**Eight-channel pipetting workstation for the bench**

**Who and why**
- Small biology labs fill 96-well plates by hand, eight wells at a time. It is slow and strains the thumb.
- They need a PC-controlled bench robot with eight disposable tips that runs unattended.

**What it must do**
- Hold two tip racks and three plates, loaded by hand without clamps, plus waste for 192 tips. Reach every column.
- Transfer 5 to 200 µL per channel, accurate to ISO 8655.
- Let only tips and plates touch the sample.
- Find its own position after a power cut.

**What it must fit**
- SBS ware: 127.76 x 85.48 mm, wells at 9 mm pitch; plates 14, 33 and 44 mm high.
- Tips: 58 mm long, collar 7 mm across, bore 5.2 mm at the mouth, tapering 0.07 mm per mm. They seat 7 mm deep, at up to 15 N each.
- Racks: 62 mm high, with tips standing 10 mm above.
- USB, and 24 V from an outside adapter. No mains inside.

**Limits**
- Space, moving parts included and plugs excluded: 650 wide, 500 deep, 800 mm high.
- Mass: 35 kg, a two-person lift.
- Power: 60 W.
- Power off: the head must not sink, and up to 20 N by hand must clear it sideways from the plates.
- Cleaning: 70% ethanol around the samples; detergent for the waste container.

**Business**
- 300 a year.
- Parts and labour: at most €5,000.
- Maker: a small machine-building shop. Dedicated tooling is capped at €10,000, and two fitters build everything, about 1.5 person-days per machine.

---

## What the deck and tips demand

Eight tips at 15 N need 120 N downwards. Stripping them needs the same again, plus return springs and seal drag; I allow 140 N.

Six places in one row, at 148 mm pitch, would be 888 mm long. Three by two fits: the places sit at 148 x 102 mm pitch, with the waste bin in the front right one. From the first column on the left to the last on the right is 395 mm, so X travels 402 mm. The rows are 102 mm apart, and Y travels 150 mm.

## Choices that shape the machine

| Question | Options | Decision |
|---|---|---|
| Carrying the head | Cantilever arm; portal driven at both sides; arm with a guided front post | Front post. A cantilever puts 120 N x 0.21 m = 25 N·m into the rear panel. A portal needs a second drive. |
| Sideways drive | Lead screw; toothed belt | Belt, 40 mm a turn. A 2 mm screw takes 201 turns for the travel and can't be pushed by hand. |
| Lifting the head | Belt with brake; lead screw | Screw, 8 mm with 2 mm lead. Its friction should hold the head without a brake. |
| Eight pumps | A motor each; one bar for all | One bar. A 42.3 mm motor doesn't fit a 9 mm pitch, and seven fewer motors serve the cost aim. |
| Stripping tips | Its own motor; the end of the piston stroke | The piston stroke. It saves another motor. |

## Keeping the arm down while tips are pressed on

The arm is a 15 x 113 mm aluminium beam. Two tongues pass through slots in an 8 mm rear panel to a carriage on two 15 mm rails, 110 mm apart. At the front, a post reaches under the base to a carriage on a 9 mm rail, sunk in a groove. The deck stays open above.

Taken as simply supported, the front guide carries 120 x 208/306 = 82 N when tips are seated in the front row. The post's foot clears the bench by 3 mm.

The head hangs 117.5 mm beside the beam's middle, which twists it with 14 N·m. A solid plate of this section, held only at the rear, turns about 0.001 rad at the front row. That alone moves the cone ends about 0.3 mm sideways at full load; bending in the carriages and plates adds to it. The cones are already in the tips by then, but the whole shift has to be worked out before release.

## Vertical travel and deck heights

Z travels 150 mm down and 10 mm up from its zero position. Trays share one foot and one tray design, with legs of 28, 39 and 70 mm:

- The front rack and the 44 mm plate stand on short legs. At full depth the tips stop 1 mm above the deep wells' floor.
- The rear rack stands 11 mm higher. While the front rack is picked, the head cover still passes 4 mm above the rear tips.
- The two shallower plates stand on tall legs. On short ones their well floors would need the whole stroke.

Each pocket is 128.4 x 86.2 mm, with relieved corners and a 1 mm lead-in. The long sides are open for fingers.

## Liquid stays in the tip

Pistons move air, so liquid stays out of the head. A 4 mm piston sweeps 12.57 µL per mm: 200 µL takes 15.9 mm of the 20 mm upstroke. A 3 mm piston would need 28.3 mm. A 5 mm one would measure 5 µL in 0.25 mm instead of 0.40 mm.

The O-rings stay still in the cylinder block. A 1 mm ring in a 5.6 mm seat around a 4 mm piston is squeezed 20%. The piston heads float 0.3 mm each way in the bar, so each piston centres in its own seal.

Below zero, 2 mm of stroke blows out the last drop. At 2.5 mm the bar meets two rods, then pushes the ejector plate 5.5 mm. Its sleeves start 1 mm above the tips and push them 4.5 mm. There the cone measures 4.93 mm at the tip's 5.2 mm mouth, so the tip drops. Springs return the plate.

The cones have a 3.75 mm nose, which enters a tip standing 0.7 mm off centre.

## Motor forces

Motors are counted at 0.7 of holding torque, and screws at 30% efficiency.

- Z, with current cut to 60%: 2π x 0.19 N·m / 2 mm x 0.3 = 180 N, for 120 N.
- Pistons: 2π x 0.245 N·m / 2 mm x 0.3 = 230 N, for 140 N.
- X: 0.315 N·m / 6.37 mm = 49 N, for an allowed 30 N.

If power fails with tips down in a plate or rack, the Z screw holds them there, and no sideways push frees the arm. So the Z motor has a second shaft end, with a 24 mm hand knob above the Z cap. From the deep wells' floor, 41 turns lift the tips 82 mm, which clears the rear rack's tips. Raising the head's 28 N takes 28 N x 2 mm / (2π x 0.3) = 30 N·mm. With 57 N·mm allowed for the motor's detent, that is 87/12 = 7 N at the knob's rim.

## Making 300 a year without moulds

A mould for the 394 mm tall head cover alone would use up the tooling sum, so covers are folded.

| Pieces | Material | Process | What it asks |
|---|---|---|---|
| Base, panel, beam, post, carriages, cylinder block, nests | Aluminium 6061-T6 | Milled from plate | Round inside corners; seal seats and bores in one set-up |
| Shell, covers, caps | Aluminium 5052-H32, 1.52 mm | Laser-cut, bent, powder-coated | Fold radius of one thickness; the shell's shoulders are rolled |
| Gussets, cable and motor brackets | Steel DC01, 1.9 mm | Laser-cut, bent, zinc-plated | One thickness |
| Cones, pistons | Stainless 316 | Turned; pistons ground | Lead-ins for seals |
| Sleeves, ejector rods | Stainless 303 | Turned; rods ground | Short ends beside the collet |
| Seal plate, keeper, ejector plate | Stainless 304 | Laser-cut | Flat blanks |
| Ejector springs | Stainless 304 | Coiled | Preload |
| Bin | Acrylic, 3 mm | Laser-cut, cemented; one panel bent hot | Butt seams |
| Controller | FR4 | Circuit board | Sockets at the rear edge |

The base weighs about 9 kg. In steel it would weigh about 26 kg and break the mass limit.

Rails, motors, lead screws, belts, pulleys, O-rings, optical home sensors, buffers, feet, the hand knob and screws are catalogue parts.

## Order of assembly

1. Feet and front guide go on the base, then the panel, gussets and X axis.
2. The arm is built with its Y drive and screwed to the X carriage. Post and foot follow, and the arm is squared.
3. The Z plate, carriage, motor and cover go on.
4. The head is built and leak-tested on the bench, then hung with four screws. The second fitter can do this in parallel.
5. The board goes in, and the cables, tied into each unit before its cover went on, are plugged into it. The last covers, hand knob, nests and bin finish the machine.

## Check against the brief

| Target | Verdict |
|---|---|
| Five places, every column | Met: 395 mm needed, 402 mm available, with 1.5 mm to spare at the right stop and 5.5 mm at the left |
| Unattended running | Not shown: 192 tips are on deck, but the control software isn't in the model yet, and a full run has to be tested |
| Hand loading | Met without the guard: no clamps, and pockets open 92 mm wide on both long sides; the arm must first be moved off the places beneath it |
| Waste for 192 tips | Met by volume: 1.7 L below the lip, against 0.43 L of tip envelopes; heaping to be tested |
| 5 to 200 µL | Stroke met, 251 µL swept; ISO 8655 accuracy to be tested |
| Only tips and plates touch the sample | Met in normal use. The stroke can overfill a 200 µL tip, so the control software must refuse any volume above 200 µL |
| Own position after a power cut | Met: a home sensor on each axis |
| SBS ware and tips | Met: pocket play 0.64 and 0.72 mm, or 0.14 and 0.22 mm at the standard's +0.5 mm; cones at 9 mm pitch |
| 15 N per tip | Thrust met by calculation; screw friction, the motor bearings under axial load and the tips' seal to be tested. Unless the motors are rated for 120 and 140 N along the shaft, thrust bearings must be added |
| USB, 24 V, no mains inside | Met: the back panel opens for the board's USB socket and 24 V jack; the adapter stays outside |
| 650 x 500 x 800 mm | Met without the guard: 585 x 439 x 700 mm over all travels. To be checked with the guard, open and closed |
| 35 kg | To be checked: 31.7 kg without the guard, which leaves it 3.3 kg. Its sheets alone, about 1.25 m² of 2 mm polycarbonate, weigh 3.0 kg |
| 60 W | 48 W budgeted: 4 x 8 = 32 W for the motors and 16 W for all else, which has to be measured |
| Head stays up | To be tested: thread friction must exceed 2/(π x 7) = 0.09 |
| Cleared by 20 N | To be tested with the head raised; estimate 9 N. Missed if power fails with tips down in a plate or rack: the hand knob must wind the head up first, at most 41 turns, at about 7 N. The buyer has still to be asked whether that will do; if not, Z needs a drive that lifts the head by itself |
| Cleaning | Met: the bare aluminium nests and base stand 70% ethanol, and the acrylic bin stands detergent, provided ethanol is kept off the bin, which it can craze |
| €5,000 | Not costed; served by one piston motor, catalogue rails and folded covers. Parts and labour have to be priced |
| €10,000 tooling | Not costed; no moulds or casting patterns, but any fixtures must be added up |
| 1.5 person-days | To be tested; 300 a year take 450 person-days, 225 from each fitter, a full working year |

Two further weak spots remain. The frame is open, and Z can press on a hand with 180 N or more plus the head's weight, even at reduced current. Keeping hands safe is therefore missed. Before release, a clear guard within the size and mass limits must close off the working space, with a switch that cuts the motors' current when it is opened. Three things have to be worked out: how it opens for loading, since a hinged front door would swing past the 61 mm left in depth; how its frame, runners and switch keep to the 0.3 kg that its sheets leave; and how the switch is wired to the board. The model still lacks this guard and its switch. Nothing mechanical limits Z over each nest; the control software must, and this has to be proved at every place.

design.py (build123d, millimetres) builds the pieces and their assembly, and ends with product, the parts list, where each made piece names the folder of its shop programs. Its other words: bodies: what moves as one, the first standing still; joins: how the copies of a body hold; joints: a tree, each at 0 in the pose drawn; stops: copies that meet at the end of a range; couples: gears, screws, belts and cables; followers: pushed along until they touch; springs: their two ends; order: each copy with the way it comes from, and how far; show: about six seconds of the product at work; yearly: how many are made in a year; spec: the ratings, loads, sizes and flows of such a product; harnesses: wires and cables with their ends, holds and runs, cut to length. Part 1 of 3:

FILE: design.py
"""Open-frame 8-channel pipetting workstation: X along the cabinet, Y along the arm, Z upright."""
import itertools
import re
from math import atan2, degrees, pi, radians, tan
from typing import NamedTuple

from build123d import *


X, Y, Z = Vector(1, 0, 0), Vector(0, 1, 0), Vector(0, 0, 1)
ON, UNDER = (Align.CENTER, Align.CENTER, Align.MIN), (Align.CENTER, Align.CENTER, Align.MAX)
CUT = Mode.SUBTRACT


def both(centre, offset):
    return [centre - offset, centre + offset]


def grid(way, *coordinates):
    """A place at each combination of x, y and z, with its own z along way."""
    rows = [c if isinstance(c, list) else [c] for c in coordinates]
    return [Plane(point, z_dir=way).location for point in itertools.product(*rows)]


def frame(point, along, way):
    return Plane(point, x_dir=along, z_dir=way).location


# ---------------------------------------------------------------- sizes

SHEET, STEEL = 1.52, 1.9  # covers; hidden brackets. Folds have an inner radius of one thickness
INSIDE_R = 5  # milled inside corners
EDGE_BREAK = 0.5  # on the base and post, which are handled

# Labware: SBS plate, wells 96, tip 200
SBS_L, SBS_W, PITCH, COLUMNS, CHANNELS = 127.76, 85.48, 9, 12, 8
RACK_H, DEEP_H, MEDIUM_H, PLATE_H = 62, 44, 33, 14.35
TIP_L, TIP_D, TIP_COLLAR, TIP_BORE, TIP_HOLE, TAPER, TIP_SEAT = 58, 7, 10, 5.2, 5.8, 0.07, 7
CHANNEL_Y = [(i - (CHANNELS - 1) / 2) * PITCH for i in range(CHANNELS)]

# Base and cabinet
WIDTH, DEPTH, BASE_T, BASE_R = 570, 420, 15, 6
RECESS, EAR, EAR_RUN = 18, 28, 30
FOOT_D, FOOT_H, FOOT_X, FOOT_Y = 28, 17, 26, 36
DECK = FOOT_H + BASE_T
PANEL_Y, PANEL_T, PANEL_H, SHOULDER_R, PANEL_BEVEL = 330, 8, 465, 28, 2
WALL_Y = PANEL_Y + PANEL_T  # back of the panel, which carries the X axis
BACK_Y = DEPTH - SHEET
SLOT_X, SLOTS_Z = (108, 558), [(384, 408), (435, 453)]
GUSSET_X, GUSSET_H, FLANGE = [50, 540], 258, 22
GUSSET_SCREWS_Z, BACK_SCREWS_Z = [70, 170, 270], [100, 260]
TRAY_X, TRAY_Z, TRAY_W, TRAY_TIE_X = (100, 340), 284, 45, 310  # cable tray
BOARD_AT, BOARD_L, BOARD_W, BOARD_T = Vector(395, 382, DECK + 25), 170, 68, 1.6
BOARD_HOLES = [(x, y) for x in both(0, 80) for y in both(0, 29)]
USB_X, JACK_X, ROCKER_AT = 62, -62, Vector(260, DEPTH, 80)  # sockets from the board's middle
# Each axis on the board's sockets: the socket, the first of its four motor pins, the first of its three sensor pins
SOCKETS = {"X": ("J4", 1, 5), "Y": ("J5", 1, 16), "Z": ("J5", 5, 19), "P": ("J5", 12, 9)}
COILS = ["1B", "1A", "2A", "2B"]

# Nests and bin
NEST_L, NEST_W, POCKET_L, POCKET_W = 144, 100, 128.4, 86.2  # SBS nest
NEST_FOOT_T, NEST_FLOOR_T, NEST_WALL_H, NEST_OPEN, NEST_WAIST, LEAD_IN = 4, 6, 11, 92, 82, 1
RIB_X, RIB_H, TAB_H, LEG_W, LEG_T, LEG_SCREW_Y, LEG_SCREW_Z, NEST_SCREW_X = (53, 61), 8, 13, 56, 6, 18, 9, 40
LEGS = {"Short leg": 28, "Middle leg": 39, "Tall leg": 70}
NEST_X, NEST_Y = [81 + 148 * i for i in range(3)], [130, 232]
NESTS = [(NEST_X[0], NEST_Y[0], "Short leg"), (NEST_X[1], NEST_Y[0], "Short leg"), (NEST_X[0], NEST_Y[1], "Middle leg"),
         (NEST_X[1], NEST_Y[1], "Tall leg"), (NEST_X[2], NEST_Y[1], "Tall leg")]
BIN_L, BIN_W, BIN_H, BIN_T, BIN_LIP_Z, BIN_LIP_L, BIN_LIP_R = 229, 100, 106, 3, 91, 22, 12
BIN_SUNK = 1  # a shallow seat in the deck
BIN_AT = Vector(420.5, NEST_Y[0], DECK - BIN_SUNK)

X_RANGE, Y_RANGE, Z_RANGE, PISTON_RANGE = (-319, 83), (-140, 10), (-150, 10), (-8, 20)

# Drives: GT2 belts on 20-tooth pulleys, Tr8x2 lead screws, NEMA 17 motors
BELT_Z, BELT_W, BELT_T, BELT_OFF, BELT_TURN = 421.5, 6, 1.4, 6, 40
BELT_R = BELT_TURN / (2 * pi)
X_MOTOR_X, X_IDLER_X, Y_MOTOR_Y, Y_IDLER_Y, TENSION = 44, 535, 42, 300, 4
MOTOR_W, MOTOR_HOLES, MOTOR_PILOT, PULLEY_Z = 42.3, 31, 22, 16
MOTOR_L = {"X motor": 48, "Y motor": 23, "Z motor": 48, "Piston motor": 40}
SCREW_D, LEAD, NUT_D, NUT_FLANGE, NUT_HOLES, NUT_BORE = 8, 2, 10.2, 3.5, 16, 10.5
CLAMP_L, CLAMP_W, CLAMP_H, CLAMP_HOLES = 24, 18, 9.4, 12
SHELF_X, SHELF_W, SHELF_T, SHELF_SCREW_Y = (-21.5, 34), 68, 8, 28
FIN_T, FIN_GAP = 2, 4  # home flags, and their distance from the face that the sensor stands on
STAND_H = {"Board spacer": 25, "Arm spacer": 20}
BUMPER_D, TIE_H = 6, 5

# X carriage
XC_AT, XC_X, XC_H, XC_T, X_RAILS_APART = Vector(432, WALL_Y + 16, 417), (-32, 38), 142, 8.5, 110
XC_CLAMP_X, CLAMP_PAD, CABLE_Z, CABLE_W, LOOP_Z = 414, 6, 396, 20, 362
HAT_L, HAT_W, HAT_FOOT = 44, 52, 16  # X motor bracket

# Arm and post
ARM_X, ARM_Y, ARM_Z = 437, (-3, 327), 402
BEAM_X, BEAM_T, BEAM_H, Y_RAILS_APART = 455, 15, 113, 88
BEAM_BACK = BEAM_X + BEAM_T
MOTOR_POCKET, MOTOR_WEB = 44, 10  # the Y motor is sunk into the beam
ARM_SLOT_Y, ARM_SLOT_H, TOP_SLOT_Y, TOP_SLOT_W = (40, 290), 12, (92, 300), 12
WINDOW_Y = (280, 320)
POST_X, POST_W, POST_WAIST, POST_T, POST_Z = 464, 55, 38, 10, [3, 32, 60, 317, 340, 460]
POST_BRACKET, POST_FOOT_T, POST_LIP = (18, 14, 80), 10, 2
GUIDE_X, GUIDE_Y, GROOVE_W, GROOVE_H = 425.5, 32, 22, 6  # carriage in a groove under the base

# Y carriage and Z unit
HEAD_X, HEAD_Y = 345, 240
YC_X, YC_L, YC_H, YC_T, TONGUE_H, TONGUE_Y = BEAM_X - 10, 70, 111, 5.5, 9, (11.8, 35)
ZP_X, ZP_T, ZP_W, ZP_Z, NOTCH_W, NOTCH_Z = 423, 10, 117, (242, 615), 80, 552
ZP_BACK, ZP_MID = ZP_X + ZP_T, ZP_X + ZP_T / 2
Z_COVER_X, OVERHANG_X, OVERHANG_Z, END_T = 382, 479, 468, 6
Z_SLOT_W, Z_SLOT_Z, Z_COVER_SCREWS = 25, (258, 505), [250 + 80 * i for i in range(4)]
Z_SCREW_X, Z_RAIL_Y, ZC_Z, ZC_H, WING_T, ZC_RIB_W, Z_FIN_Y = 406, 32, 437, 50, 9, 12, -52
Z_WIRE_HOLES, WIRE_HOLE_D = [(44, 522), (-44, 522)], 16
HANGER_Y, HANGER_W, HANGER_X, HANGER_Z = 250, 26, BEAM_BACK + 2, (432, 472, 496)  # moving end of the Y loop

# Head
HEAD_W, HEAD_D, HEAD_Z, HEAD_SLOPE, HEAD_BEVEL, RETURN_W = 142, 70, (296, 690), 11, 14, 10
HP_X, HP_T, HP_W, HP_TOP = 371, 8, 134, 500  # inside of the head
HP_BACK = HP_X + HP_T
BLOCK_Z, BLOCK_H, BLOCK_W, BLOCK_FRONT, BORE_D = 297, 40, 96, -11, 4.3
PISTON_D, PISTON_L, PISTON_HEAD, NECK_D, NECK_L = 4, 53, 3, 2.4, 1.8
SIDE_FLOAT, END_FLOAT = 0.3, 0.1  # each piston centres itself in its seal
SEAL_D, SEAL_H = 5.6, 1.4  # 20 % squeeze on a greased 4 x 1 O-ring
CONE_D, CONE_TAPER_L, CONE_L, CONE_COLLAR, CONE_COLLAR_D = 4.75, 10, 23, 2, 7.5  # tip cone 200
CONE_NOSE_D, CONE_NOSE_L = 3.75, 0.8  # the nose finds a tip that stands 0.7 off centre
SPIGOT_L, AIR_D, BOND = 6, 2, 0.04  # BOND: play for the retaining compound
EJECTOR_L, EJECTOR_W, EJECTOR_T, SLEEVE_D, SLEEVE_BORE, SLEEVE_SEAT, SLEEVE_L = 100, 19, 4.76, 7.8, 6, 7, 13
ROD_D, ROD_PLAY, ROD_Y, ROD_OVER, ROD_THREAD, CLIP_D, CLIP_T, EJECT_GAP = 5, 0.05, 42, 6.5, 6, 4, 0.7, 2.5
TOMMY_D, TOMMY_DOWN = 2, 3  # a pin holds each rod while its screw is tightened
SPRING_D, SPRING_WIRE, SPRING_COILS, SPRING_L, SPRING_FREE = 7, 0.6, 7, 16, 22
BAR_FRONT, BAR_W, BAR_FLANGE, TOWER_W, TOWER_H, BAR_GUIDE_Z, BAR_FIN_Y, NUT_FLOOR = -14, 94, 8, 32, 52, 24, 24, 10
BLOCK_TOP, EJECTOR_Z, CONE_Z = BLOCK_Z + BLOCK_H, BLOCK_Z - CONE_COLLAR, BLOCK_Z - CONE_L
BAR_Z, ROD_GROOVE_Z = BLOCK_TOP + SPRING_L + ROD_OVER + EJECT_GAP, BLOCK_TOP + SPRING_L - EJECTOR_Z
HEAD_WIRE_Z = 476
LEAD_SCREW_L = {"Z screw": NOTCH_Z + SHELF_T - ZP_Z[0] + END_T, "Piston screw": 114}
JOURNAL_D, JOURNAL_L, BUSH_D = 6, 9, 8
KNOB_D, KNOB_H, KNOB_GAP, REAR_SHAFT_L, REAR_SHAFT_HOLE = 24, 20, 2.5, 24, 10  # winds the head up when power is off


class Guide(NamedTuple):
    """A miniature profile rail and its ball carriage, by the catalogue."""
    name: str
    width: float
    height: float
    pitch: float
    web: float
    carriage: tuple
    holes: tuple
    deep: float  # of the carriage's M3 threads; the screws stop 0.5 short


MGN9H = Guide("MGN9H", 9, 6.5, 20, 3, (39.9, 20, 10), (16, 15), 3)
MGN12H = Guide("MGN12H", 12, 8, 25, 3.5, (45.4, 27, 13), (20, 20), 3.5)
MGN15H = Guide("MGN15H", 15, 10, 40, 5.5, (58.8, 32, 16), (25, 25), 4)


class Rail(NamedTuple):
    """Where the carriages of an axis stand, how far the rail reaches behind them, and which of its holes are used."""
    size: Guide
    length: float
    behind: float
    used: tuple
    blocks: list

    def holes(self):
        end = (self.length % self.size.pitch or self.size.pitch) / 2
        return [end + k * self.size.pitch - self.behind for k in range(int((self.length - end) // self.size.pitch) + 1)]

    def rail_seats(self):
        return [at * Pos(self.holes()[k], 0, self.size.web) for at in self.blocks for k in self.used]

    def block_seats(self, grip):
        return [at * Pos(0, 0, self.size.carriage[2] + grip) * p for at in self.blocks for p in GridLocations(*self.size.holes, 2, 2)]

    def bumper_seats(self, travel):
        reach = (self.size.carriage[0] + BUMPER_D) / 2
        return [self.blocks[0] * Pos(x, (self.size.width + BUMPER_D + 1) / 2) for x in (travel[0] - reach, travel[1] + reach)]


RAILS = {
    "X": Rail(MGN15H, 470, 353, (0, 2, 4, 6, 7, 10, 11), [frame((XC_AT.X, WALL_Y, z), X, Y) for z in both(XC_AT.Z, X_RAILS_APART / 2)]),
    "Front": Rail(MGN9H, 455, 351.5, (0, 5, 10, 15, 19, 22), [frame((GUIDE_X, GUIDE_Y, FOOT_H + GROOVE_H), X, -Z)]),
    "Y": Rail(MGN9H, 195, 162.5, (0, 3, 6, 9), [frame((BEAM_X, HEAD_Y, z), Y, -X) for z in both(ARM_Z, -Y_RAILS_APART / 2)]),
    "Z": Rail(MGN12H, 220, 180, (0, 3, 5, 8), [frame((ZP_X, y, ZC_Z), Z, -X) for y in both(HEAD_Y, Z_RAIL_Y)]),
    "Piston": Rail(MGN12H, 100, 44, (0, 3), [frame((HP_X, HEAD_Y, BAR_Z + BAR_GUIDE_Z), Z, -X)]),
}
ZC_FACE, BAR_FACE = ZP_X - MGN12H.carriage[2], HP_X - MGN12H.carriage[2]

# ---------------------------------------------------------------- where each copy stands

X_DRIVE = frame((X_MOTOR_X, WALL_Y + BELT_OFF + PULLEY_Z, BELT_Z), X, -Y)
Y_DRIVE = frame((BEAM_X + MOTOR_WEB, Y_MOTOR_Y, BELT_Z), -Y, -X)
Z_DRIVE = frame((Z_SCREW_X, HEAD_Y, NOTCH_Z + SHELF_T), -Y, -Z)
PISTON_DRIVE = frame((HEAD_X, HEAD_Y, HP_TOP + SHELF_T), X, -Z)
NEST_FEET = [Pos(x, y, DECK) for x, y, _ in NESTS]
NEST_TRAYS = [Pos(x, y, DECK + NEST_FOOT_T + LEGS[leg] + NEST_FLOOR_T) for x, y, leg in NESTS]
ARM, Z_UNIT, HEAD = Pos(BEAM_X, 0, ARM_Z), Pos(ZP_X, HEAD_Y, ARM_Z), Pos(HEAD_X, HEAD_Y, BLOCK_Z)
TIES = {  # the cable runs along each mount's x
    "left": frame((82, WALL_Y, 265), Z, Y), "middle": frame((165, WALL_Y, 170), X, Y), "low": frame((280, WALL_Y, 140), X, Y),
    "riser": frame((392, WALL_Y, 170), Z, Y), "riser top": frame((385, WALL_Y, 236), Z, Y),
    "carriage": frame((XC_AT.X - 14, XC_AT.Y + XC_T, LOOP_Z), X, Y), "tongue": frame((BEAM_X, WALL_Y, CABLE_Z), Y, -X),
    "branch": frame((BEAM_BACK, 255, 388), Y, X), "y loop": frame((BEAM_BACK, 190, 378), Y, X), "y motor": frame((BEAM_BACK, 130, 366), Y, X),
    "z back": frame((ZP_BACK, HEAD_Y + 34, 495), Z, X), "z cross": frame((ZP_BACK, HEAD_Y - 6, 530), Y, X),
    "z top": frame((ZP_X, HEAD_Y + 52, 470), Z, -X), "z loop": frame((ZP_X, HEAD_Y + 52, 360), -Z, -X),
    "z carriage": frame((390, HEAD_Y + Z_RAIL_Y + ZC_RIB_W / 2, ZC_Z - 12), -Z, Y), "head": frame((HP_X, HEAD_Y + 52, 445), Z, -X)}


def channels(z):
    return [Pos(HEAD_X, HEAD_Y + y, z) for y in CHANNEL_Y]


def rods(z):
    return [Pos(HEAD_X, y, z) for y in both(HEAD_Y, ROD_Y)]


AT = {
    "Base": [Pos(0, 0, DECK)],
    "Foot": [Pos(x, y, FOOT_H) for x in (FOOT_X, WIDTH - FOOT_X) for y in (FOOT_Y, DEPTH - FOOT_Y)],
    "Front panel": [Pos(0, WALL_Y, DECK)], "Shell": [Pos(0, WALL_Y, DECK)], "Back panel": [Pos(0, BACK_Y, DECK)],
    "Gusset": [Pos(x, WALL_Y, DECK) for x in GUSSET_X],
    "Clinch nut": grid(-Y, [x - FLANGE / 2 - 1 for x in GUSSET_X], BACK_Y - STEEL, BACK_SCREWS_Z),
    "Cable tray": [Pos(0, WALL_Y, TRAY_Z)],
    "Controller board": [Pos(BOARD_AT)],
    "Switch body": [frame(ROCKER_AT, Z, Y)], "Switch rocker": [frame(ROCKER_AT, Z, Y)],
    "X motor bracket": [X_DRIVE], "X motor": [X_DRIVE], "Y motor": [Y_DRIVE], "X shaft": [X_DRIVE], "Y shaft": [Y_DRIVE],
    "Pulley": [X_DRIVE, Y_DRIVE],
    "X idler": [frame((X_IDLER_X, WALL_Y, BELT_Z), X, Y)], "Y idler": [frame((BEAM_X, Y_IDLER_Y, BELT_Z), Y, -X)],
    "X belt": [X_DRIVE * Pos(0, 0, PULLEY_Z)], "Y belt": [Y_DRIVE * Pos(0, 0, PULLEY_Z) * Rot(0, 0, 180)],
    "Belt clamp": [frame((XC_CLAMP_X, XC_AT.Y - CLAMP_PAD, BELT_Z - BELT_R), X, -Y), frame((YC_X, HEAD_Y, BELT_Z - BELT_R), Y, X)],
    "Home sensor": [frame((XC_AT.X + XC_X[0] + X_RANGE[0] + 3, WALL_Y, CABLE_Z), -X, Y),
                    frame((BEAM_X, HEAD_Y + YC_L / 2 + Y_RANGE[1] - 3, 376), Y, -X),
                    frame((ZP_X, HEAD_Y + Z_FIN_Y, ZC_Z + ZC_H / 2 + Z_RANGE[1] - 3), Z, -X),
                    frame((HP_X, HEAD_Y + BAR_FIN_Y, BAR_Z + BAR_FLANGE + PISTON_RANGE[1] - 3), Z, -X)],
    "Tie mount": list(TIES.values()),
    "X carriage": [Pos(XC_AT)], "Arm beam": [ARM], "Arm cover": [ARM], "Arm side cover": [ARM],
    "Post": [Pos(POST_X, ARM_Y[0], 0)], "Post bracket": [Pos(BEAM_BACK, ARM_Y[0], ARM_Z)], "Post foot": [Pos(POST_X, ARM_Y[0], POST_Z[0])],
    "Y carriage": [Pos(YC_X, HEAD_Y, ARM_Z)], "Cable hanger": [Pos(ZP_BACK, HANGER_Y, HANGER_Z[1])],
    "Z plate": [Z_UNIT], "Z cover": [Z_UNIT], "Z cap": [Z_UNIT],
    "Z end plate": [Pos(Z_SCREW_X, HEAD_Y, ZP_Z[0])], "Bush": [Pos(Z_SCREW_X, HEAD_Y, ZP_Z[0])],
    "Motor shelf": [Pos(Z_SCREW_X, HEAD_Y, NOTCH_Z), Pos(HEAD_X, HEAD_Y, HP_TOP)],
    "Z motor": [Z_DRIVE], "Z screw": [Z_DRIVE], "Piston motor": [PISTON_DRIVE], "Piston screw": [PISTON_DRIVE],
    "Hand knob": [frame((Z_SCREW_X, HEAD_Y, ZP_Z[1] + SHEET + KNOB_GAP), -Y, Z)],
    "Z carriage": [Pos(Z_SCREW_X, HEAD_Y, ZC_Z)],
    "Lead nut": [Pos(Z_SCREW_X, HEAD_Y, ZC_Z + ZC_H / 2), Pos(HEAD_X, HEAD_Y, BAR_Z + TOWER_H)],
    "Head plate": [HEAD], "Head cover": [HEAD], "Head cap": [HEAD], "Cylinder block": [HEAD],
    "Cone": channels(CONE_Z), "Piston seal": channels(BLOCK_TOP - SEAL_H + 0.5), "Seal plate": [Pos(HEAD_X, HEAD_Y, BLOCK_TOP)],
    "Piston": channels(BAR_Z), "Piston bar": [Pos(HEAD_X, HEAD_Y, BAR_Z)], "Piston keeper": [Pos(HEAD_X, HEAD_Y, BAR_Z)],
    "Ejector plate": [Pos(HEAD_X, HEAD_Y, EJECTOR_Z)], "Ejector sleeve": channels(EJECTOR_Z),
    "Ejector rod": rods(EJECTOR_Z), "Ejector spring": rods(BLOCK_TOP), "Rod clip": rods(BLOCK_TOP + SPRING_L),
    "Tip": channels(CONE_Z + TIP_SEAT),
    "Nest foot": NEST_FEET, "Nest tray": NEST_TRAYS,
    **{leg: [Pos(x, y, DECK + NEST_FOOT_T) * Rot(0, 0, a) * Pos(RIB_X[1], 0) for x, y, kind in NESTS if kind == leg for a in (0, 180)] for leg in LEGS},
    "Tip rack": [NEST_TRAYS[0], NEST_TRAYS[2]], "Racked tips": [NEST_TRAYS[i] * Pos(0, 0, RACK_H) for i in (0, 2)],
    "Deep-well plate": [NEST_TRAYS[1]], "Microplate": [NEST_TRAYS[3]], "Medium-well plate": [NEST_TRAYS[4]],
    "Bin floor": [Pos(BIN_AT)], "Bin lip": [Pos(BIN_AT - X * BIN_L / 2)], "Bin end": [Pos(BIN_AT + X * (BIN_L - BIN_T) / 2)],
    "Bin side": [Pos(BIN_AT + Y * y) for y in both(0, (BIN_W - BIN_T) / 2)],
    **{f"{axis} {part}": rail.blocks for axis, rail in RAILS.items() for part in ("rail", "block")},
}


class Fix(NamedTuple):
    """A set of screws or studs: the seats of their heads, how much they clamp, and how deep the heads are sunk."""
    size: str
    grip: float
    seats: list
    sunk: float = 0

    @property
    def thread(self):
        return tuple(map(float, re.search(r"M(\d)x([\d.]+)", self.size).groups()))


HEADS = {"ISO4762": {3: (5.5, 3), 4: (7, 4), 5: (8.5, 5)}, "ISO7380": {3: (5.7, 1.65), 4: (7.6, 2.2)}, "ISO10642": {3: (6.72, 1.86), 4: (8.96, 2.48)}}
COARSE, CLEARANCE, COUNTERBORE, KEY = {3: 0.5, 4: 0.7, 5: 0.8}, {3: 3.4, 4: 4.5, 5: 5.5}, {3: 6.5, 4: 8, 5: 10}, {3: 2, 4: 2.5, 5: 4}
BUMPER, IDLER = "buffer 6 x 8 on stud M3x4.5", "GT2 idler 20T with bearings, on stud M3x4.5"
STANDOFF = {name: f"hex spacer {length} long, stud M3x6" for name, length in STAND_H.items()}


def motor_seats(drive, grip):
    return [drive * Pos(0, 0, grip) * p for p in GridLocations(MOTOR_HOLES, MOTOR_HOLES, 2, 2)]


def clamp_seats(clamp, grip):
    return [clamp * Pos(0, y, -grip) * Rot(180, 0, 0) for y in both(0, CLAMP_HOLES / 2)]


def leg_seats(nests, z):
    return [at * seat for at in nests for side in (-1, 1) for seat in grid(X * side, side * (RIB_X[1] + LEG_T), both(0, LEG_SCREW_Y), z)]


ARM_STANDS = grid(X, BEAM_BACK, [72, 315], both(ARM_Z, 46))
BOARD_STANDS = [Pos(BOARD_AT.X + x, BOARD_AT.Y + y, DECK) for x, y in BOARD_HOLES]
SLOT_MIDDLES = [sum(slot) / 2 for slot in SLOTS_Z]
FIX = {  # screws on the axes, in the head and in the pulleys go in with medium threadlocker
    "Foot screw": Fix("ISO4762 M5x16", 8, [at * Pos(0, 0, -8) * Rot(180, 0, 0) for at in AT["Foot"]]),
    "Panel screw": Fix("ISO4762 M4x20", 10, grid(-Z, [90 + 130 * i for i in range(4)], PANEL_Y + PANEL_T / 2, DECK - 10), BASE_T - 10),
    "Gusset screw": Fix("ISO4762 M3x6", STEEL, grid(Y, [x + FLANGE / 2 + 2 for x in GUSSET_X], WALL_Y + STEEL, GUSSET_SCREWS_Z)),
    "Gusset foot screw": Fix("ISO4762 M4x10", STEEL, grid(Z, [x + FLANGE / 2 + 2 for x in GUSSET_X], both(378, 20), DECK + STEEL)),
    "Back screw": Fix("ISO7380 M4x8", SHEET, [at * Pos(0, 0, -STEEL - SHEET) * Rot(180, 0, 0) for at in AT["Clinch nut"]]),
    "Tray screw": Fix("ISO4762 M3x6", STEEL, grid(Y, [TRAY_X[0] + 20, TRAY_X[1] - 20], WALL_Y + STEEL, TRAY_Z - 14)),
    "Board spacer": Fix(STANDOFF["Board spacer"], 0, BOARD_STANDS),
    "Board screw": Fix("ISO7380 M3x6", BOARD_T, [at * Pos(0, 0, STAND_H["Board spacer"] + BOARD_T) for at in BOARD_STANDS]),
    "X rail screw": Fix("ISO4762 M3x10", MGN15H.web, RAILS["X"].rail_seats()),
    **{f"{axis} rail screw": Fix("ISO4762 M3x8", RAILS[axis].size.web, RAILS[axis].rail_seats()) for axis in ("Front", "Y", "Z", "Piston")},
    "X block screw": Fix("ISO4762 M3x12", XC_T, RAILS["X"].block_seats(XC_T)),
    "Front block screw": Fix("ISO4762 M3x8", 5.5, RAILS["Front"].block_seats(5.5), POST_FOOT_T - 5.5),
    "Y block screw": Fix("ISO10642 M3x8", YC_T, RAILS["Y"].block_seats(YC_T)),
    "Z block screw": Fix("ISO4762 M3x12", WING_T, RAILS["Z"].block_seats(WING_T)),
    "Piston block screw": Fix("ISO4762 M3x30", BAR_FACE - HEAD_X - BAR_FRONT, RAILS["Piston"].block_seats(BAR_FACE - HEAD_X - BAR_FRONT)),
    **{f"{axis} bumper": Fix(BUMPER, 0, RAILS[axis].bumper_seats(travel))
       for axis, travel in (("X", X_RANGE), ("Y", Y_RANGE), ("Z", Z_RANGE), ("Piston", PISTON_RANGE))},
    "X idler stud": Fix(IDLER, 0, AT["X idler"]), "Y idler stud": Fix(IDLER, 0, AT["Y idler"]),
    "X bracket screw": Fix("ISO4762 M3x6", STEEL, grid(Y, both(X_MOTOR_X, 12), WALL_Y + STEEL, both(BELT_Z, HAT_W / 2 + HAT_FOOT - 6))),
    "X motor screw": Fix("ISO4762 M3x6", STEEL, motor_seats(X_DRIVE, STEEL)),
    "Y motor screw": Fix("ISO4762 M3x14", MOTOR_WEB, motor_seats(Y_DRIVE, MOTOR_WEB)),
    "Shelf motor screw": Fix("ISO4762 M3x8", 4, motor_seats(Z_DRIVE, 4) + motor_seats(PISTON_DRIVE, 4), SHELF_T - 4),
    "Pulley screw": Fix("ISO4026 M3x5", 0, [at * frame((7, 0, 8), Y, X) for at in AT["Pulley"]]),
    "Knob screw": Fix("ISO4026 M3x8", 0, [at * frame((10, 0, 8), Y, X) for at in AT["Hand knob"]]),
    "X clamp screw": Fix("ISO4762 M3x20", XC_T + CLAMP_PAD, clamp_seats(AT["Belt clamp"][0], XC_T + CLAMP_PAD)),
    "Y clamp screw": Fix("ISO10642 M3x12", YC_T, clamp_seats(AT["Belt clamp"][1], YC_T)),
    "Sensor screw": Fix("ISO7380 M3x6", 2, [at * Pos(7.5, 0, 2) for at in AT["Home sensor"]]),
    "Tie screw": Fix("ISO7380 M3x6", 2, [at * Pos(-9, 0, 2) for at in AT["Tie mount"]]),
    "Beam screw": Fix("ISO4762 M5x20", XC_T, grid(Y, BEAM_X + BEAM_T / 2, XC_AT.Y + XC_T, SLOT_MIDDLES)),
    "Post screw": Fix("ISO4762 M4x20", POST_BRACKET[1], grid(Y, BEAM_BACK + POST_BRACKET[0] / 2, ARM_Y[0] + POST_BRACKET[1], both(ARM_Z, 16))),
    "Post bracket screw": Fix("ISO4762 M4x25", BEAM_T, grid(-X, BEAM_X, ARM_Y[0] + POST_BRACKET[1] / 2, both(ARM_Z, 32))),
    "Post foot screw": Fix("ISO10642 M3x16", POST_FOOT_T, grid(-Z, [POST_X - 18, POST_X, POST_X + 18], ARM_Y[0] - 3.5, POST_Z[0])),
    "Arm cover screw": Fix("ISO7380 M3x6", SHEET, [at for way in (1, -1) for at in grid(Z * way, BEAM_X + BEAM_T / 2, [30, 295], ARM_Z + way * (BEAM_H / 2 + SHEET))]),
    "Arm spacer": Fix(STANDOFF["Arm spacer"], 0, ARM_STANDS),
    "Side cover screw": Fix("ISO7380 M3x6", SHEET, [at * Pos(0, 0, STAND_H["Arm spacer"] + SHEET) for at in ARM_STANDS]),
    "Z plate screw": Fix("ISO4762 M3x12", 5, grid(-X, ZP_BACK - 5, both(HEAD_Y, 15.3), both(ARM_Z, Y_RAILS_APART / 2)), ZP_T - 5),
    "Hanger screw": Fix("ISO7380 M3x6", STEEL, grid(X, ZP_BACK + STEEL, both(HANGER_Y, 7), HANGER_Z[2] - 7)),
    "Shelf screw": Fix("ISO4762 M4x16", SHELF_T, grid(Z, ZP_MID, both(HEAD_Y, SHELF_SCREW_Y), NOTCH_Z + SHELF_T)
                       + grid(Z, HP_X + HP_T / 2, both(HEAD_Y, SHELF_SCREW_Y), HP_TOP + SHELF_T)),
    "Nut screw": Fix("ISO4762 M3x10", NUT_FLANGE, [at * Pos(0, y, NUT_FLANGE) for at in AT["Lead nut"] for y in both(0, NUT_HOLES / 2)]),
    "End plate screw": Fix("ISO10642 M4x12", END_T, grid(-Z, ZP_MID, both(HEAD_Y, 40), ZP_Z[0] - END_T)),
    "Z cover screw": Fix("ISO7380 M3x6", SHEET, [at for way in (-1, 1) for at in grid(Y * way, ZP_MID, HEAD_Y + way * (ZP_W / 2 + SHEET), Z_COVER_SCREWS)]),
    "Z cap screw": Fix("ISO7380 M3x6", SHEET, grid(Z, ZP_MID, both(HEAD_Y, (NOTCH_W + ZP_W) / 4), ZP_Z[1] + SHEET)),
    "Head screw": Fix("ISO4762 M4x16", HP_T, grid(-X, HP_X, both(HEAD_Y, Z_RAIL_Y), both(ZC_Z, 15))),
    "Cylinder screw": Fix("ISO10642 M4x16", HP_T, grid(X, HP_BACK, both(HEAD_Y, 27), both(BLOCK_Z + BLOCK_H / 2, 11))),
    "Seal plate screw": Fix("ISO7380 M3x6", SHEET, grid(Z, both(HEAD_X, 6.5), both(HEAD_Y, 2 * PITCH), BLOCK_TOP + SHEET)),
    "Keeper screw": Fix("ISO7380 M3x6", SHEET, grid(-Z, HEAD_X - 8, both(HEAD_Y, 2 * PITCH), BAR_Z - SHEET)),
    "Rod screw": Fix("ISO7380 M3x10", EJECTOR_T, grid(-Z, HEAD_X, both(HEAD_Y, ROD_Y), EJECTOR_Z - EJECTOR_T)),
    "Head cover screw": Fix("ISO7380 M3x6", SHEET, grid(X, HP_BACK + SHEET, both(HEAD_Y, 63.5), [315, 485])),
    "Nest screw": Fix("ISO10642 M4x12", NEST_FOOT_T, [at * Pos(x, 0, NEST_FOOT_T) for at in NEST_FEET for x in both(0, NEST_SCREW_X)]),
    "Lower leg screw": Fix("ISO7380 M3x12", LEG_T, leg_seats(NEST_FEET, NEST_FOOT_T + LEG_SCREW_Z)),
    "Upper leg screw": Fix("ISO7380 M3x12", LEG_T, leg_seats(NEST_TRAYS, -NEST_FLOOR_T - LEG_SCREW_Z)),
}
AT |= {name: fix.seats for name, fix in FIX.items()}

# ---------------------------------------------------------------- features that many pieces share


def pad(x, y, z, mode=Mode.ADD):
    """A box between limits."""
    with Locations((min(x), min(y), min(z))):
        Box(abs(x[1] - x[0]), abs(y[1] - y[0]), abs(z[1] - z[0]), align=Align.MIN, mode=mode)


def seats_in(piece, name, part):
    """The seats of a set of screws that meet this piece, in its own frame."""
    seats = [AT[piece][0].inverse() * seat for seat in FIX[name].seats]
    room, grip = part.bounding_box(optimal=False), FIX[name].grip
    inside = lambda p: all(lo - 0.1 < v < hi + 0.1 for lo, v, hi in zip(room.min, p, room.max))
    return [seat for seat in seats if inside((seat * Pos(0, 0, -grip)).position)]


def clearance(body, piece, *names):
    """Clearance holes, counterbored or countersunk as the screws ask."""
    for name in names:
        fix, d = FIX[name], FIX[name].thread[0]
        with Locations(*seats_in(piece, name, body.part)):
            Cylinder(CLEARANCE[d] / 2, fix.grip, align=UNDER, mode=CUT)
            if fix.sunk:
                Cylinder(COUNTERBORE[d] / 2, fix.sunk, align=ON, mode=CUT)
            if fix.size.startswith("ISO10642"):
                head, height = HEADS["ISO10642"][d]
                Cone(d / 2, head / 2, height, align=UNDER, mode=CUT)


def tapped(body, piece, *names, through=None):
    """Threads for sets of screws: 1.5 pitches past their tips, or through a wall."""
    for name in names:
        fix, (d, length) = FIX[name], FIX[name].thread
        with Locations(*[seat * Pos(0, 0, -fix.grip) for seat in seats_in(piece, name, body.part)]):
            Cylinder(d / 2, through or length - fix.grip + 1.5 * COARSE[d], align=UNDER, mode=CUT)


def folded(points, t=SHEET, radius=None):
    """The section of a bent sheet. The points run along one face, and the metal lies to their left."""
    middle = []
    for before, point, after in zip([None, *points], points, [*points[1:], None]):
        ways = [(Vector(b) - Vector(a)).normalized() for a, b in ((before, point), (point, after)) if a and b]
        left = Z.cross(ways[0] + ways[-1]).normalized()
        middle.append(Vector(point) + left * (t / 2 / left.dot(Z.cross(ways[0]))))
    with BuildSketch() as section:
        with BuildLine():
            FilletPolyline(*middle, radius=(radius or t) + t / 2)
        trace(line_width=t)
    return section.sketch


def turned(*profile):
    """A solid of revolution about z, from (radius, z) points."""
    with BuildPart() as body:
        with BuildSketch(Plane.XZ):
            Polygon(*profile, align=None)
        revolve(axis=Axis.Z)
    return body.part


def ease_wire_holes(body):
    """Chamfers both mouths, so that they don't cut the cables."""
    chamfer([e for e in body.edges().filter_by(GeomType.CIRCLE) if abs(e.radius - WIRE_HOLE_D / 2) < 0.01], 1)


def near(sketch, *points):
    return [sketch.vertices().sort_by_distance(point)[0] for point in points]


# ---------------------------------------------------------------- base and cabinet


def make_base():
    step, rear = SHEET + 0.3, BACK_Y - 0.3  # the shell and back panel pass round the rear part
    left = [(EAR + EAR_RUN, RECESS), (EAR, 0), (0, 0), (0, WALL_Y - 4), (step, WALL_Y - 1), (step, rear)]
    with BuildPart() as base:
        with BuildSketch() as outline:
            Polygon(*reversed(left), *[(WIDTH - x, y) for x, y in left], align=None)
            fillet(outline.vertices().filter_by_position(Axis.Y, 0, RECESS), BASE_R)
            fillet(near(outline, *[(x, WALL_Y - 1) for x in (step, WIDTH - step)]), 8)
        extrude(amount=-BASE_T)
        chamfer(base.edges().group_by(Axis.Z)[-1], EDGE_BREAK)
        with BuildSketch():
            with Locations((BIN_AT.X, BIN_AT.Y)):
                RectangleRounded(BIN_L + 4, BIN_W + 4, INSIDE_R)
        extrude(amount=-BIN_SUNK, mode=CUT)
        with BuildSketch(Plane.XY.offset(-BASE_T)):
            with Locations((GUIDE_X - RAILS["Front"].behind - 4, GUIDE_Y)):
                RectangleRounded(RAILS["Front"].length + 8, GROOVE_W, INSIDE_R, align=(Align.MIN, Align.CENTER))
        extrude(amount=GROOVE_H, mode=CUT)
        clearance(base, "Base", "Panel screw")
        tapped(base, "Base", "Foot screw", "Front rail screw", "Nest screw", "Gusset foot screw", "Board spacer")
    return base.part


def make_front_panel():
    with BuildPart() as panel:
        with BuildSketch(Plane.XZ) as outline:
            Rectangle(WIDTH, PANEL_H, align=Align.MIN)
            fillet(outline.vertices().group_by(Axis.Y)[-1], SHOULDER_R)
        extrude(amount=PANEL_T)
        chamfer(panel.faces().sort_by(Axis.Y)[0].edges().sort_by(Axis.Z)[1:], PANEL_BEVEL)
        with BuildSketch(Plane.XZ):
            for low, high in SLOTS_Z:
                with Locations((SLOT_X[0], low - DECK)):
                    RectangleRounded(SLOT_X[1] - SLOT_X[0], high - low, 3.5, align=Align.MIN)  # corner radius
        extrude(amount=PANEL_T, mode=CUT)
        tapped(panel, "Front panel", "Panel screw", "Gusset screw", "Tray screw", "X rail screw", "X bumper", "X idler stud",
               "X bracket screw", "Sensor screw", "Tie screw")
    return panel.part


def make_shell():
    with BuildPart() as shell:
        with BuildSketch(Plane.XZ):
            add(folded([(WIDTH, -BASE_T), (WIDTH, PANEL_H), (0, PANEL_H), (0, -BASE_T)], radius=SHOULDER_R - SHEET))
        extrude(amount=WALL_Y - DEPTH)
    return shell.part


def make_back_panel():
    socket_z = BOARD_AT.Z + BOARD_T - DECK
    with BuildPart() as panel:
        with BuildSketch(Plane.XZ) as outline:
            with Locations((SHEET, -BASE_T)):
                Rectangle(WIDTH - 2 * SHEET, PANEL_H + BASE_T - SHEET, align=Align.MIN)
            fillet(outline.vertices().group_by(Axis.Y)[-1], SHOULDER_R - SHEET)
            with Locations((BOARD_AT.X, 90), (WIDTH / 2, 290)):
                with GridLocations(12, 0, 12, 1):
                    SlotOverall(50, 4, rotation=90, mode=CUT)
            with Locations((ROCKER_AT.X, ROCKER_AT.Z - DECK)):
                Rectangle(13, 19.4, mode=CUT)
            with Locations((BOARD_AT.X + USB_X, socket_z + 5.5)):
                RectangleRounded(15, 14, 1.5, mode=CUT)
            with Locations((BOARD_AT.X + JACK_X, socket_z + 6.5)):
                Circle(6, mode=CUT)
        extrude(amount=-SHEET)
        clearance(panel, "Back panel", "Back screw")
    return panel.part


def make_gusset():
    depth, lift = BACK_Y - WALL_Y, 8
    with BuildPart() as gusset:
        with BuildSketch(Plane.XY.offset(lift)):
            add(folded([(-FLANGE, depth - STEEL), (0, depth - STEEL), (0, 0), (FLANGE, 0)], STEEL))
        extrude(amount=GUSSET_H - lift)
        with BuildSketch(Plane.XZ.offset(-lift)):
            add(folded([(0, lift), (0, 0), (FLANGE, 0)], STEEL))
        extrude(amount=2 * lift - depth)
        clearance(gusset, "Gusset", "Gusset screw", "Gusset foot screw")
        with Locations(*[AT["Gusset"][0].inverse() * at for at in AT["Clinch nut"][:2]]):
            Cylinder(2.7, STEEL, align=UNDER, mode=CUT)
    return gusset.part


def make_cable_tray():
    with BuildPart() as tray:
        with BuildSketch(Plane.YZ.offset(TRAY_X[0])):
            add(folded([(TRAY_W, 0), (0, 0), (0, -FLANGE)], STEEL))
        extrude(amount=TRAY_X[1] - TRAY_X[0])
        with BuildSketch():
            with Locations(*[(TRAY_TIE_X, y) for y in both(XC_AT.Y + XC_T + TIE_H + 3 - WALL_Y, 4)]):
                SlotOverall(7, 2.5)
        extrude(amount=-STEEL, mode=CUT)
        clearance(tray, "Cable tray", "Tray screw")
    return tray.part


def make_controller_board():
    with BuildPart() as board:
        with BuildSketch():
            Rectangle(BOARD_L, BOARD_W)
            with Locations(*BOARD_HOLES):
                Circle(1.6, mode=CUT)
        extrude(amount=BOARD_T)
    return board.part


# ---------------------------------------------------------------- X axis, arm and post


def make_x_motor_bracket():
    high, half, toe = BELT_OFF + PULLEY_Z, HAT_W / 2, HAT_W / 2 + HAT_FOOT
    with BuildPart() as bracket:
        with BuildSketch(Plane.YZ):
            add(folded([(-toe, high - STEEL), (-half, high - STEEL), (-half, 0), (half, 0), (half, high - STEEL), (toe, high - STEEL)], STEEL))
        extrude(amount=HAT_L / 2, both=True)
        Hole(MOTOR_PILOT / 2 + 0.2)
        clearance(bracket, "X motor bracket", "X motor screw")
        with BuildSketch(Plane.XY.offset(high)):  # slots that tension the belt
            with Locations(*[(at.position.X, at.position.Y) for at in seats_in("X motor bracket", "X bracket screw", bracket.part)]):
                SlotCenterToCenter(TENSION, CLEARANCE[3])
        extrude(amount=-STEEL, mode=CUT)
    return bracket.part


def make_x_carriage():
    clamp, cable_z = AT["Belt clamp"][0].position - XC_AT, CABLE_Z - XC_AT.Z
    with BuildPart() as carriage:
        with BuildSketch(Plane.XZ):
            with Locations((sum(XC_X) / 2, 0)):
                RectangleRounded(XC_X[1] - XC_X[0], XC_H, 4)
            with Locations((BEAM_X - XC_AT.X - 2, cable_z)):
                RectangleRounded(24, CABLE_W, INSIDE_R, align=(Align.MAX, Align.CENTER), mode=CUT)
        extrude(amount=-XC_T)
        pad(both(clamp.X, CLAMP_L / 2), (clamp.Y, 0), both(clamp.Z, CLAMP_W / 2))
        pad((XC_X[0], XC_X[0] + 12), (WALL_Y + FIN_GAP - XC_AT.Y, 0), both(cable_z, FIN_T / 2))
        clearance(carriage, "X carriage", "X block screw", "X clamp screw", "Beam screw")
        tapped(carriage, "X carriage", "Tie screw")
    return carriage.part


def make_arm_beam():
    with BuildPart() as beam:
        with BuildSketch(Plane.YZ) as outline:
            with Locations((ARM_Y[0], 0)):
                Rectangle(ARM_Y[1] - ARM_Y[0], BEAM_H, align=(Align.MIN, Align.CENTER))
            for low, high in SLOTS_Z:  # tongues through the panel's slots
                with Locations((ARM_Y[1], low + 2 - ARM_Z)):
                    Rectangle(XC_AT.Y - ARM_Y[1], high - low - 4, align=Align.MIN)
            fillet(near(outline, *[(ARM_Y[1], z - ARM_Z) for low, high in SLOTS_Z for z in (low + 2, high - 2)]), 3.5)
            with Locations((sum(WINDOW_Y) / 2, CABLE_Z - ARM_Z)):
                RectangleRounded(WINDOW_Y[1] - WINDOW_Y[0], CABLE_W, INSIDE_R, mode=CUT)
            with Locations((Y_MOTOR_Y, BELT_Z - ARM_Z)):  # slots that tension the belt
                SlotCenterToCenter(TENSION, MOTOR_PILOT + 0.4, mode=CUT)
                with GridLocations(MOTOR_HOLES, MOTOR_HOLES, 2, 2):
                    SlotCenterToCenter(TENSION, 3.6, mode=CUT)
        extrude(amount=BEAM_T)
        with BuildSketch(Plane.YZ.offset(MOTOR_WEB)):
            with Locations((Y_MOTOR_Y, BELT_Z - ARM_Z)):
                RectangleRounded(MOTOR_POCKET + TENSION, MOTOR_POCKET, INSIDE_R)
        extrude(amount=BEAM_T - MOTOR_WEB, mode=CUT)
        clearance(beam, "Arm beam", "Post bracket screw")
        tapped(beam, "Arm beam", "Y rail screw", "Y bumper", "Y idler stud", "Sensor screw", "Tie screw", "Arm spacer", "Beam screw", "Arm cover screw")
    return beam.part


def make_arm_cover():
    left, half = ARM_X - BEAM_X, BEAM_H / 2 + SHEET
    with BuildPart() as cover:
        with BuildSketch(Plane.XZ.offset(-ARM_Y[0])):
            add(folded([(BEAM_T, half), (left, half), (left, -half), (BEAM_T, -half)]))
        extrude(amount=ARM_Y[0] - ARM_Y[1])
        for z in both(0, Y_RAILS_APART / 2):
            pad((left, left + SHEET), ARM_SLOT_Y, both(z, ARM_SLOT_H / 2), CUT)
        clearance(cover, "Arm cover", "Arm cover screw")
    return cover.part


def make_arm_side_cover():
    seam, right, half = BEAM_T + 0.3, BEAM_T + STAND_H["Arm spacer"] + SHEET, BEAM_H / 2 + SHEET
    with BuildPart() as cover:
        with BuildSketch(Plane.XZ.offset(-ARM_Y[0])):
            add(folded([(seam, -half), (right, -half), (right, half), (seam, half)]))
        extrude(amount=ARM_Y[0] - ARM_Y[1])
        pad((seam, seam + TOP_SLOT_W), TOP_SLOT_Y, (half - SHEET, half), CUT)
        clearance(cover, "Arm side cover", "Side cover screw")
    return cover.part


def make_post():
    right = list(zip([w / 2 for w in (POST_W, POST_W, POST_WAIST, POST_WAIST, POST_W, POST_W)], POST_Z))
    with BuildPart() as post:
        with BuildSketch(Plane.XZ) as outline:
            Polygon(*right, *[(-x, z) for x, z in reversed(right)], align=None)
            fillet(outline.vertices().filter_by_position(Axis.Y, POST_Z[1], POST_Z[4]), 10)
        extrude(amount=POST_T)
        chamfer([e for side in (0, -1) for e in post.faces().sort_by(Axis.Y)[side].edges()], EDGE_BREAK)
        pad(both(0, POST_W / 2), (POST_LIP - POST_T, 0), (POST_Z[0], POST_Z[0] + POST_FOOT_T), CUT)
        tapped(post, "Post", "Post screw", "Post foot screw")
    return post.part


def make_post_bracket():
    with BuildPart() as bracket:
        Box(*POST_BRACKET, align=(Align.MIN, Align.MIN, Align.CENTER))
        clearance(bracket, "Post bracket", "Post screw")
        tapped(bracket, "Post bracket", "Post bracket screw")
    return bracket.part


def make_post_foot():
    """It reaches under the base, and is cut back on the right to pass the rubber foot."""
    half, front, x, y = POST_W / 2, POST_LIP - POST_T, GUIDE_X - POST_X, GUIDE_Y - ARM_Y[0]
    with BuildPart() as foot:
        with BuildSketch() as outline:  # all but its left edge
            Polygon((-half, front), (half, front), (half, y - 17), (x + 20, y - 17), (x + 20, y + 12), (x - 12.5, y + 12), (x - 12.5, y - 10), (-half, 0), align=None)
            fillet(outline.vertices().filter_by_position(Axis.Y, 0, y + 12), INSIDE_R)
        extrude(amount=POST_FOOT_T)
        clearance(foot, "Post foot", "Post foot screw", "Front block screw")
    return foot.part


# ---------------------------------------------------------------- Y carriage and Z unit


def make_y_carriage():
    flag_z = AT["Home sensor"][1].position.Z - ARM_Z
    with BuildPart() as carriage:
        pad((-YC_T, 0), both(0, YC_L / 2), both(0, YC_H / 2))
        for side, z in itertools.product((-1, 1), both(0, Y_RAILS_APART / 2)):  # tongues through the cover's slots
            pad((ZP_BACK - YC_X, 0), [side * y for y in TONGUE_Y], both(z, TONGUE_H / 2))
        pad((0, BEAM_X - FIN_GAP - YC_X), (YC_L / 2 - 12, YC_L / 2), both(flag_z, FIN_T / 2))
        clearance(carriage, "Y carriage", "Y block screw", "Y clamp screw")
        tapped(carriage, "Y carriage", "Z plate screw", through=YC_X - ZP_BACK)
    return carriage.part


def make_cable_hanger():
    reach, low, high = HANGER_X - ZP_BACK, HANGER_Z[0] - HANGER_Z[1], HANGER_Z[2] - HANGER_Z[1]
    with BuildPart() as hanger:
        with BuildSketch(Plane.XZ):
            add(folded([(0, high), (0, 0), (reach, 0), (reach, low)], STEEL))
        extrude(amount=HANGER_W / 2, both=True)
        with BuildSketch(Plane.YZ.offset(reach)):
            with Locations(*[(0, z) for z in both(low + 8, 4)]):
                SlotOverall(7, 2.5)
        extrude(amount=STEEL, mode=CUT)
        clearance(hanger, "Cable hanger", "Hanger screw")
    return hanger.part


def make_z_plate():
    with BuildPart() as plate:
        with BuildSketch(Plane.YZ):
            with Locations((0, ZP_Z[0] - ARM_Z)):
                Rectangle(ZP_W, ZP_Z[1] - ZP_Z[0], align=(Align.CENTER, Align.MIN))
            with Locations((0, NOTCH_Z - ARM_Z)):
                RectangleRounded(NOTCH_W, 100, INSIDE_R, align=(Align.CENTER, Align.MIN), mode=CUT)
            with Locations(*[(y, z - ARM_Z) for y, z in Z_WIRE_HOLES]):
                Circle(WIRE_HOLE_D / 2, mode=CUT)
        extrude(amount=ZP_T)
        ease_wire_holes(plate)
        clearance(plate, "Z plate", "Z plate screw")
        tapped(plate, "Z plate", "Z rail screw", "Z bumper", "Sensor screw", "Tie screw", "Hanger screw", through=ZP_T)
        tapped(plate, "Z plate", "Shelf screw", "End plate screw", "Z cover screw", "Z cap screw")
    return plate.part


def make_z_end_plate():
    with BuildPart() as plate:
        with BuildSketch() as outline:
            with Locations((ZP_BACK - Z_SCREW_X, 0)):
                Rectangle(ZP_BACK - Z_COVER_X - SHEET - 0.3, ZP_W - 0.6, align=(Align.MAX, Align.CENTER))
            fillet(outline.vertices().group_by(Axis.X)[0], 2)
            Circle(BUSH_D / 2, mode=CUT)
        extrude(amount=-END_T)
        clearance(plate, "Z end plate", "End plate screw")
    return plate.part


def make_motor_shelf():
    with BuildPart() as shelf:
        with BuildSketch():
            with Locations((sum(SHELF_X) / 2, 0)):
                RectangleRounded(SHELF_X[1] - SHELF_X[0], SHELF_W, 3)
            Circle(MOTOR_PILOT / 2 + 0.1, mode=CUT)
            for x in (ZP_MID - Z_SCREW_X, HP_X + HP_T / 2 - HEAD_X):  # one pair for the Z plate, one for the head plate
                with Locations(*[(x, y) for y in both(0, SHELF_SCREW_Y)]):
                    Circle(CLEARANCE[4] / 2, mode=CUT)
        extrude(amount=SHELF_T)
        clearance(shelf, "Motor shelf", "Shelf motor screw")
    return shelf.part


def make_z_carriage():
    face, tall = ZC_FACE - Z_SCREW_X, both(0, ZC_H / 2)
    with BuildPart() as carriage:
        pad((face - WING_T, face), (Z_FIN_Y - FIN_T / 2, Z_RAIL_Y + 14), tall)
        pad(both(0, 12), both(0, 15), tall)
        for y in both(0, Z_RAIL_Y):  # ribs through the cover's slots
            pad((HP_BACK - Z_SCREW_X, face), both(y, ZC_RIB_W / 2), tall)
        pad((face, ZP_X - FIN_GAP - Z_SCREW_X), both(Z_FIN_Y, FIN_T / 2), tall)
        Hole(NUT_BORE / 2)
        clearance(carriage, "Z carriage", "Z block screw")
        tapped(carriage, "Z carriage", "Head screw", "Nut screw", "Tie screw")
    return carriage.part


def make_z_cover():
    left, right, half, bottom = Z_COVER_X - ZP_X, OVERHANG_X - ZP_X, ZP_W / 2 + SHEET, ZP_Z[0] - END_T - ARM_Z
    with BuildPart() as cover:
        with BuildSketch(Plane.XY.offset(bottom)):
            add(folded([(right, half), (left, half), (left, -half), (right, -half)]))
        extrude(amount=ZP_Z[1] + SHEET - ARM_Z - bottom)
        pad((ZP_T + 1, right), both(0, half), (bottom, OVERHANG_Z - ARM_Z), CUT)
        for y in both(0, Z_RAIL_Y):
            pad((left, left + SHEET), both(y, Z_SLOT_W / 2), [z - ARM_Z for z in Z_SLOT_Z], CUT)
        clearance(cover, "Z cover", "Z cover screw")
    return cover.part


def make_z_cap():
    left, right, top = Z_COVER_X + 2 * SHEET - ZP_X, OVERHANG_X - ZP_X, ZP_Z[1] + SHEET - ARM_Z
    with BuildPart() as cap:
        with BuildSketch(Plane.XZ):
            add(folded([(right, OVERHANG_Z - ARM_Z), (right, top), (left, top)]))
        extrude(amount=ZP_W / 2 - 0.3, both=True)
        with Locations((Z_SCREW_X - ZP_X, 0, top)):  # for the motor's second shaft end
            Cylinder(REAR_SHAFT_HOLE / 2, SHEET, align=UNDER, mode=CUT)
        clearance(cap, "Z cap", "Z cap screw")
    return cap.part


# ---------------------------------------------------------------- head


def make_head_plate():
    with BuildPart() as plate:
        with BuildSketch(Plane.YZ.offset(HP_X - HEAD_X)):
            Rectangle(HP_W, HP_TOP - BLOCK_Z, align=(Align.CENTER, Align.MIN))
            with Locations((Z_RAIL_Y, HEAD_WIRE_Z - BLOCK_Z)):
                Circle(WIRE_HOLE_D / 2, mode=CUT)
        extrude(amount=HP_T)
        ease_wire_holes(plate)
        clearance(plate, "Head plate", "Head screw", "Cylinder screw")
        tapped(plate, "Head plate", "Piston rail screw", "Piston bumper", "Sensor screw", "Tie screw", "Head cover screw", through=HP_T)
        tapped(plate, "Head plate", "Shelf screw")
    return plate.part


def head_roof():
    """The sloping top of the head cover; its x runs down the slope from the cover's left face."""
    left = HP_BACK + SHEET - HEAD_D - HEAD_X
    return Plane.XY.offset(HEAD_Z[1] - BLOCK_Z).shift_origin((left + SHEET, 0, HEAD_Z[1] - BLOCK_Z)).rotated((0, HEAD_SLOPE, 0))


def make_head_cover():
    back, half = HP_BACK + SHEET - HEAD_X, HEAD_W / 2
    rear = [(back, half - RETURN_W - 1), (back, half), (back - HEAD_D + HEAD_BEVEL, half), (back - HEAD_D, half - HEAD_BEVEL)]
    with BuildPart() as cover:
        with BuildSketch(Plane.XY.offset(HEAD_Z[0] - BLOCK_Z)):
            add(folded(rear + [(x, -y) for x, y in reversed(rear)]))
        extrude(amount=HEAD_Z[1] - HEAD_Z[0])
        split(bisect_by=head_roof(), keep=Keep.BOTTOM)
        clearance(cover, "Head cover", "Head cover screw")
    return cover.part


def make_head_cap():
    """Lid and upper back of the head, welded into the cover."""
    left, back, half, top = head_roof().origin.X + 0.3, HP_BACK - HEAD_X, HEAD_W / 2 - SHEET, head_roof().origin.Z - 0.3
    bevel = HEAD_BEVEL - 0.5
    with BuildPart() as cap:
        with BuildSketch(Plane.XZ):
            add(folded([(back, HP_TOP + SHELF_T + 5 - BLOCK_Z), (back, top - (back - left) * tan(radians(HEAD_SLOPE))), (left + 0.3, top)]))
        extrude(amount=half, both=True)
        with BuildSketch():
            Polygon((left + bevel, half), (left - 1, half - bevel - 1), (left - 1, half), align=None)
            with Locations((back, half)):
                Rectangle(16, 2 * SHEET + 0.4)
            mirror(about=Plane.XZ)
        extrude(amount=top, mode=CUT)
    return cap.part


def make_cylinder_block():
    with BuildPart() as block:
        pad((BLOCK_FRONT, HP_X - HEAD_X), both(0, BLOCK_W / 2), (0, BLOCK_H))
        with Locations(*[(0, y, BLOCK_H) for y in CHANNEL_Y]):
            CounterBoreHole(BORE_D / 2, SEAL_D / 2, SEAL_H)
        with Locations(*[(0, y) for y in both(0, ROD_Y)]):
            Hole(ROD_D / 2)
        tapped(block, "Cylinder block", "Cylinder screw", "Seal plate screw")
    return block.part


def make_seal_plate():
    with BuildPart() as plate:
        with BuildSketch():
            RectangleRounded(-2 * BLOCK_FRONT, CHANNELS * PITCH + 1, 2)
            with GridLocations(0, PITCH, 1, CHANNELS):
                Circle(PISTON_D / 2 + 0.35, mode=CUT)
        extrude(amount=SHEET)
        clearance(plate, "Seal plate", "Seal plate screw")
    return plate.part


def make_cone():
    shank, collar, top = (CONE_D + TAPER * CONE_TAPER_L) / 2, CONE_L - CONE_COLLAR, CONE_L + SPIGOT_L
    nose, spigot = (CONE_D + TAPER * CONE_NOSE_L) / 2, (BORE_D - BOND) / 2
    return turned((AIR_D / 2, 0), (CONE_NOSE_D / 2, 0), (nose, CONE_NOSE_L), (shank, CONE_TAPER_L), (shank, collar), (CONE_COLLAR_D / 2, collar), (CONE_COLLAR_D / 2, CONE_L),
                  (spigot, CONE_L), (spigot, top - 0.6), (spigot - 0.2, top), (AIR_D / 2, top))


def make_piston():
    r, end = PISTON_D / 2, PISTON_HEAD - PISTON_L
    return turned((0, end), (r - 0.4, end), (r, end + 1), (r, -NECK_L), (NECK_D / 2, -NECK_L), (NECK_D / 2, 0), (r, 0), (r, PISTON_HEAD), (0, PISTON_HEAD))
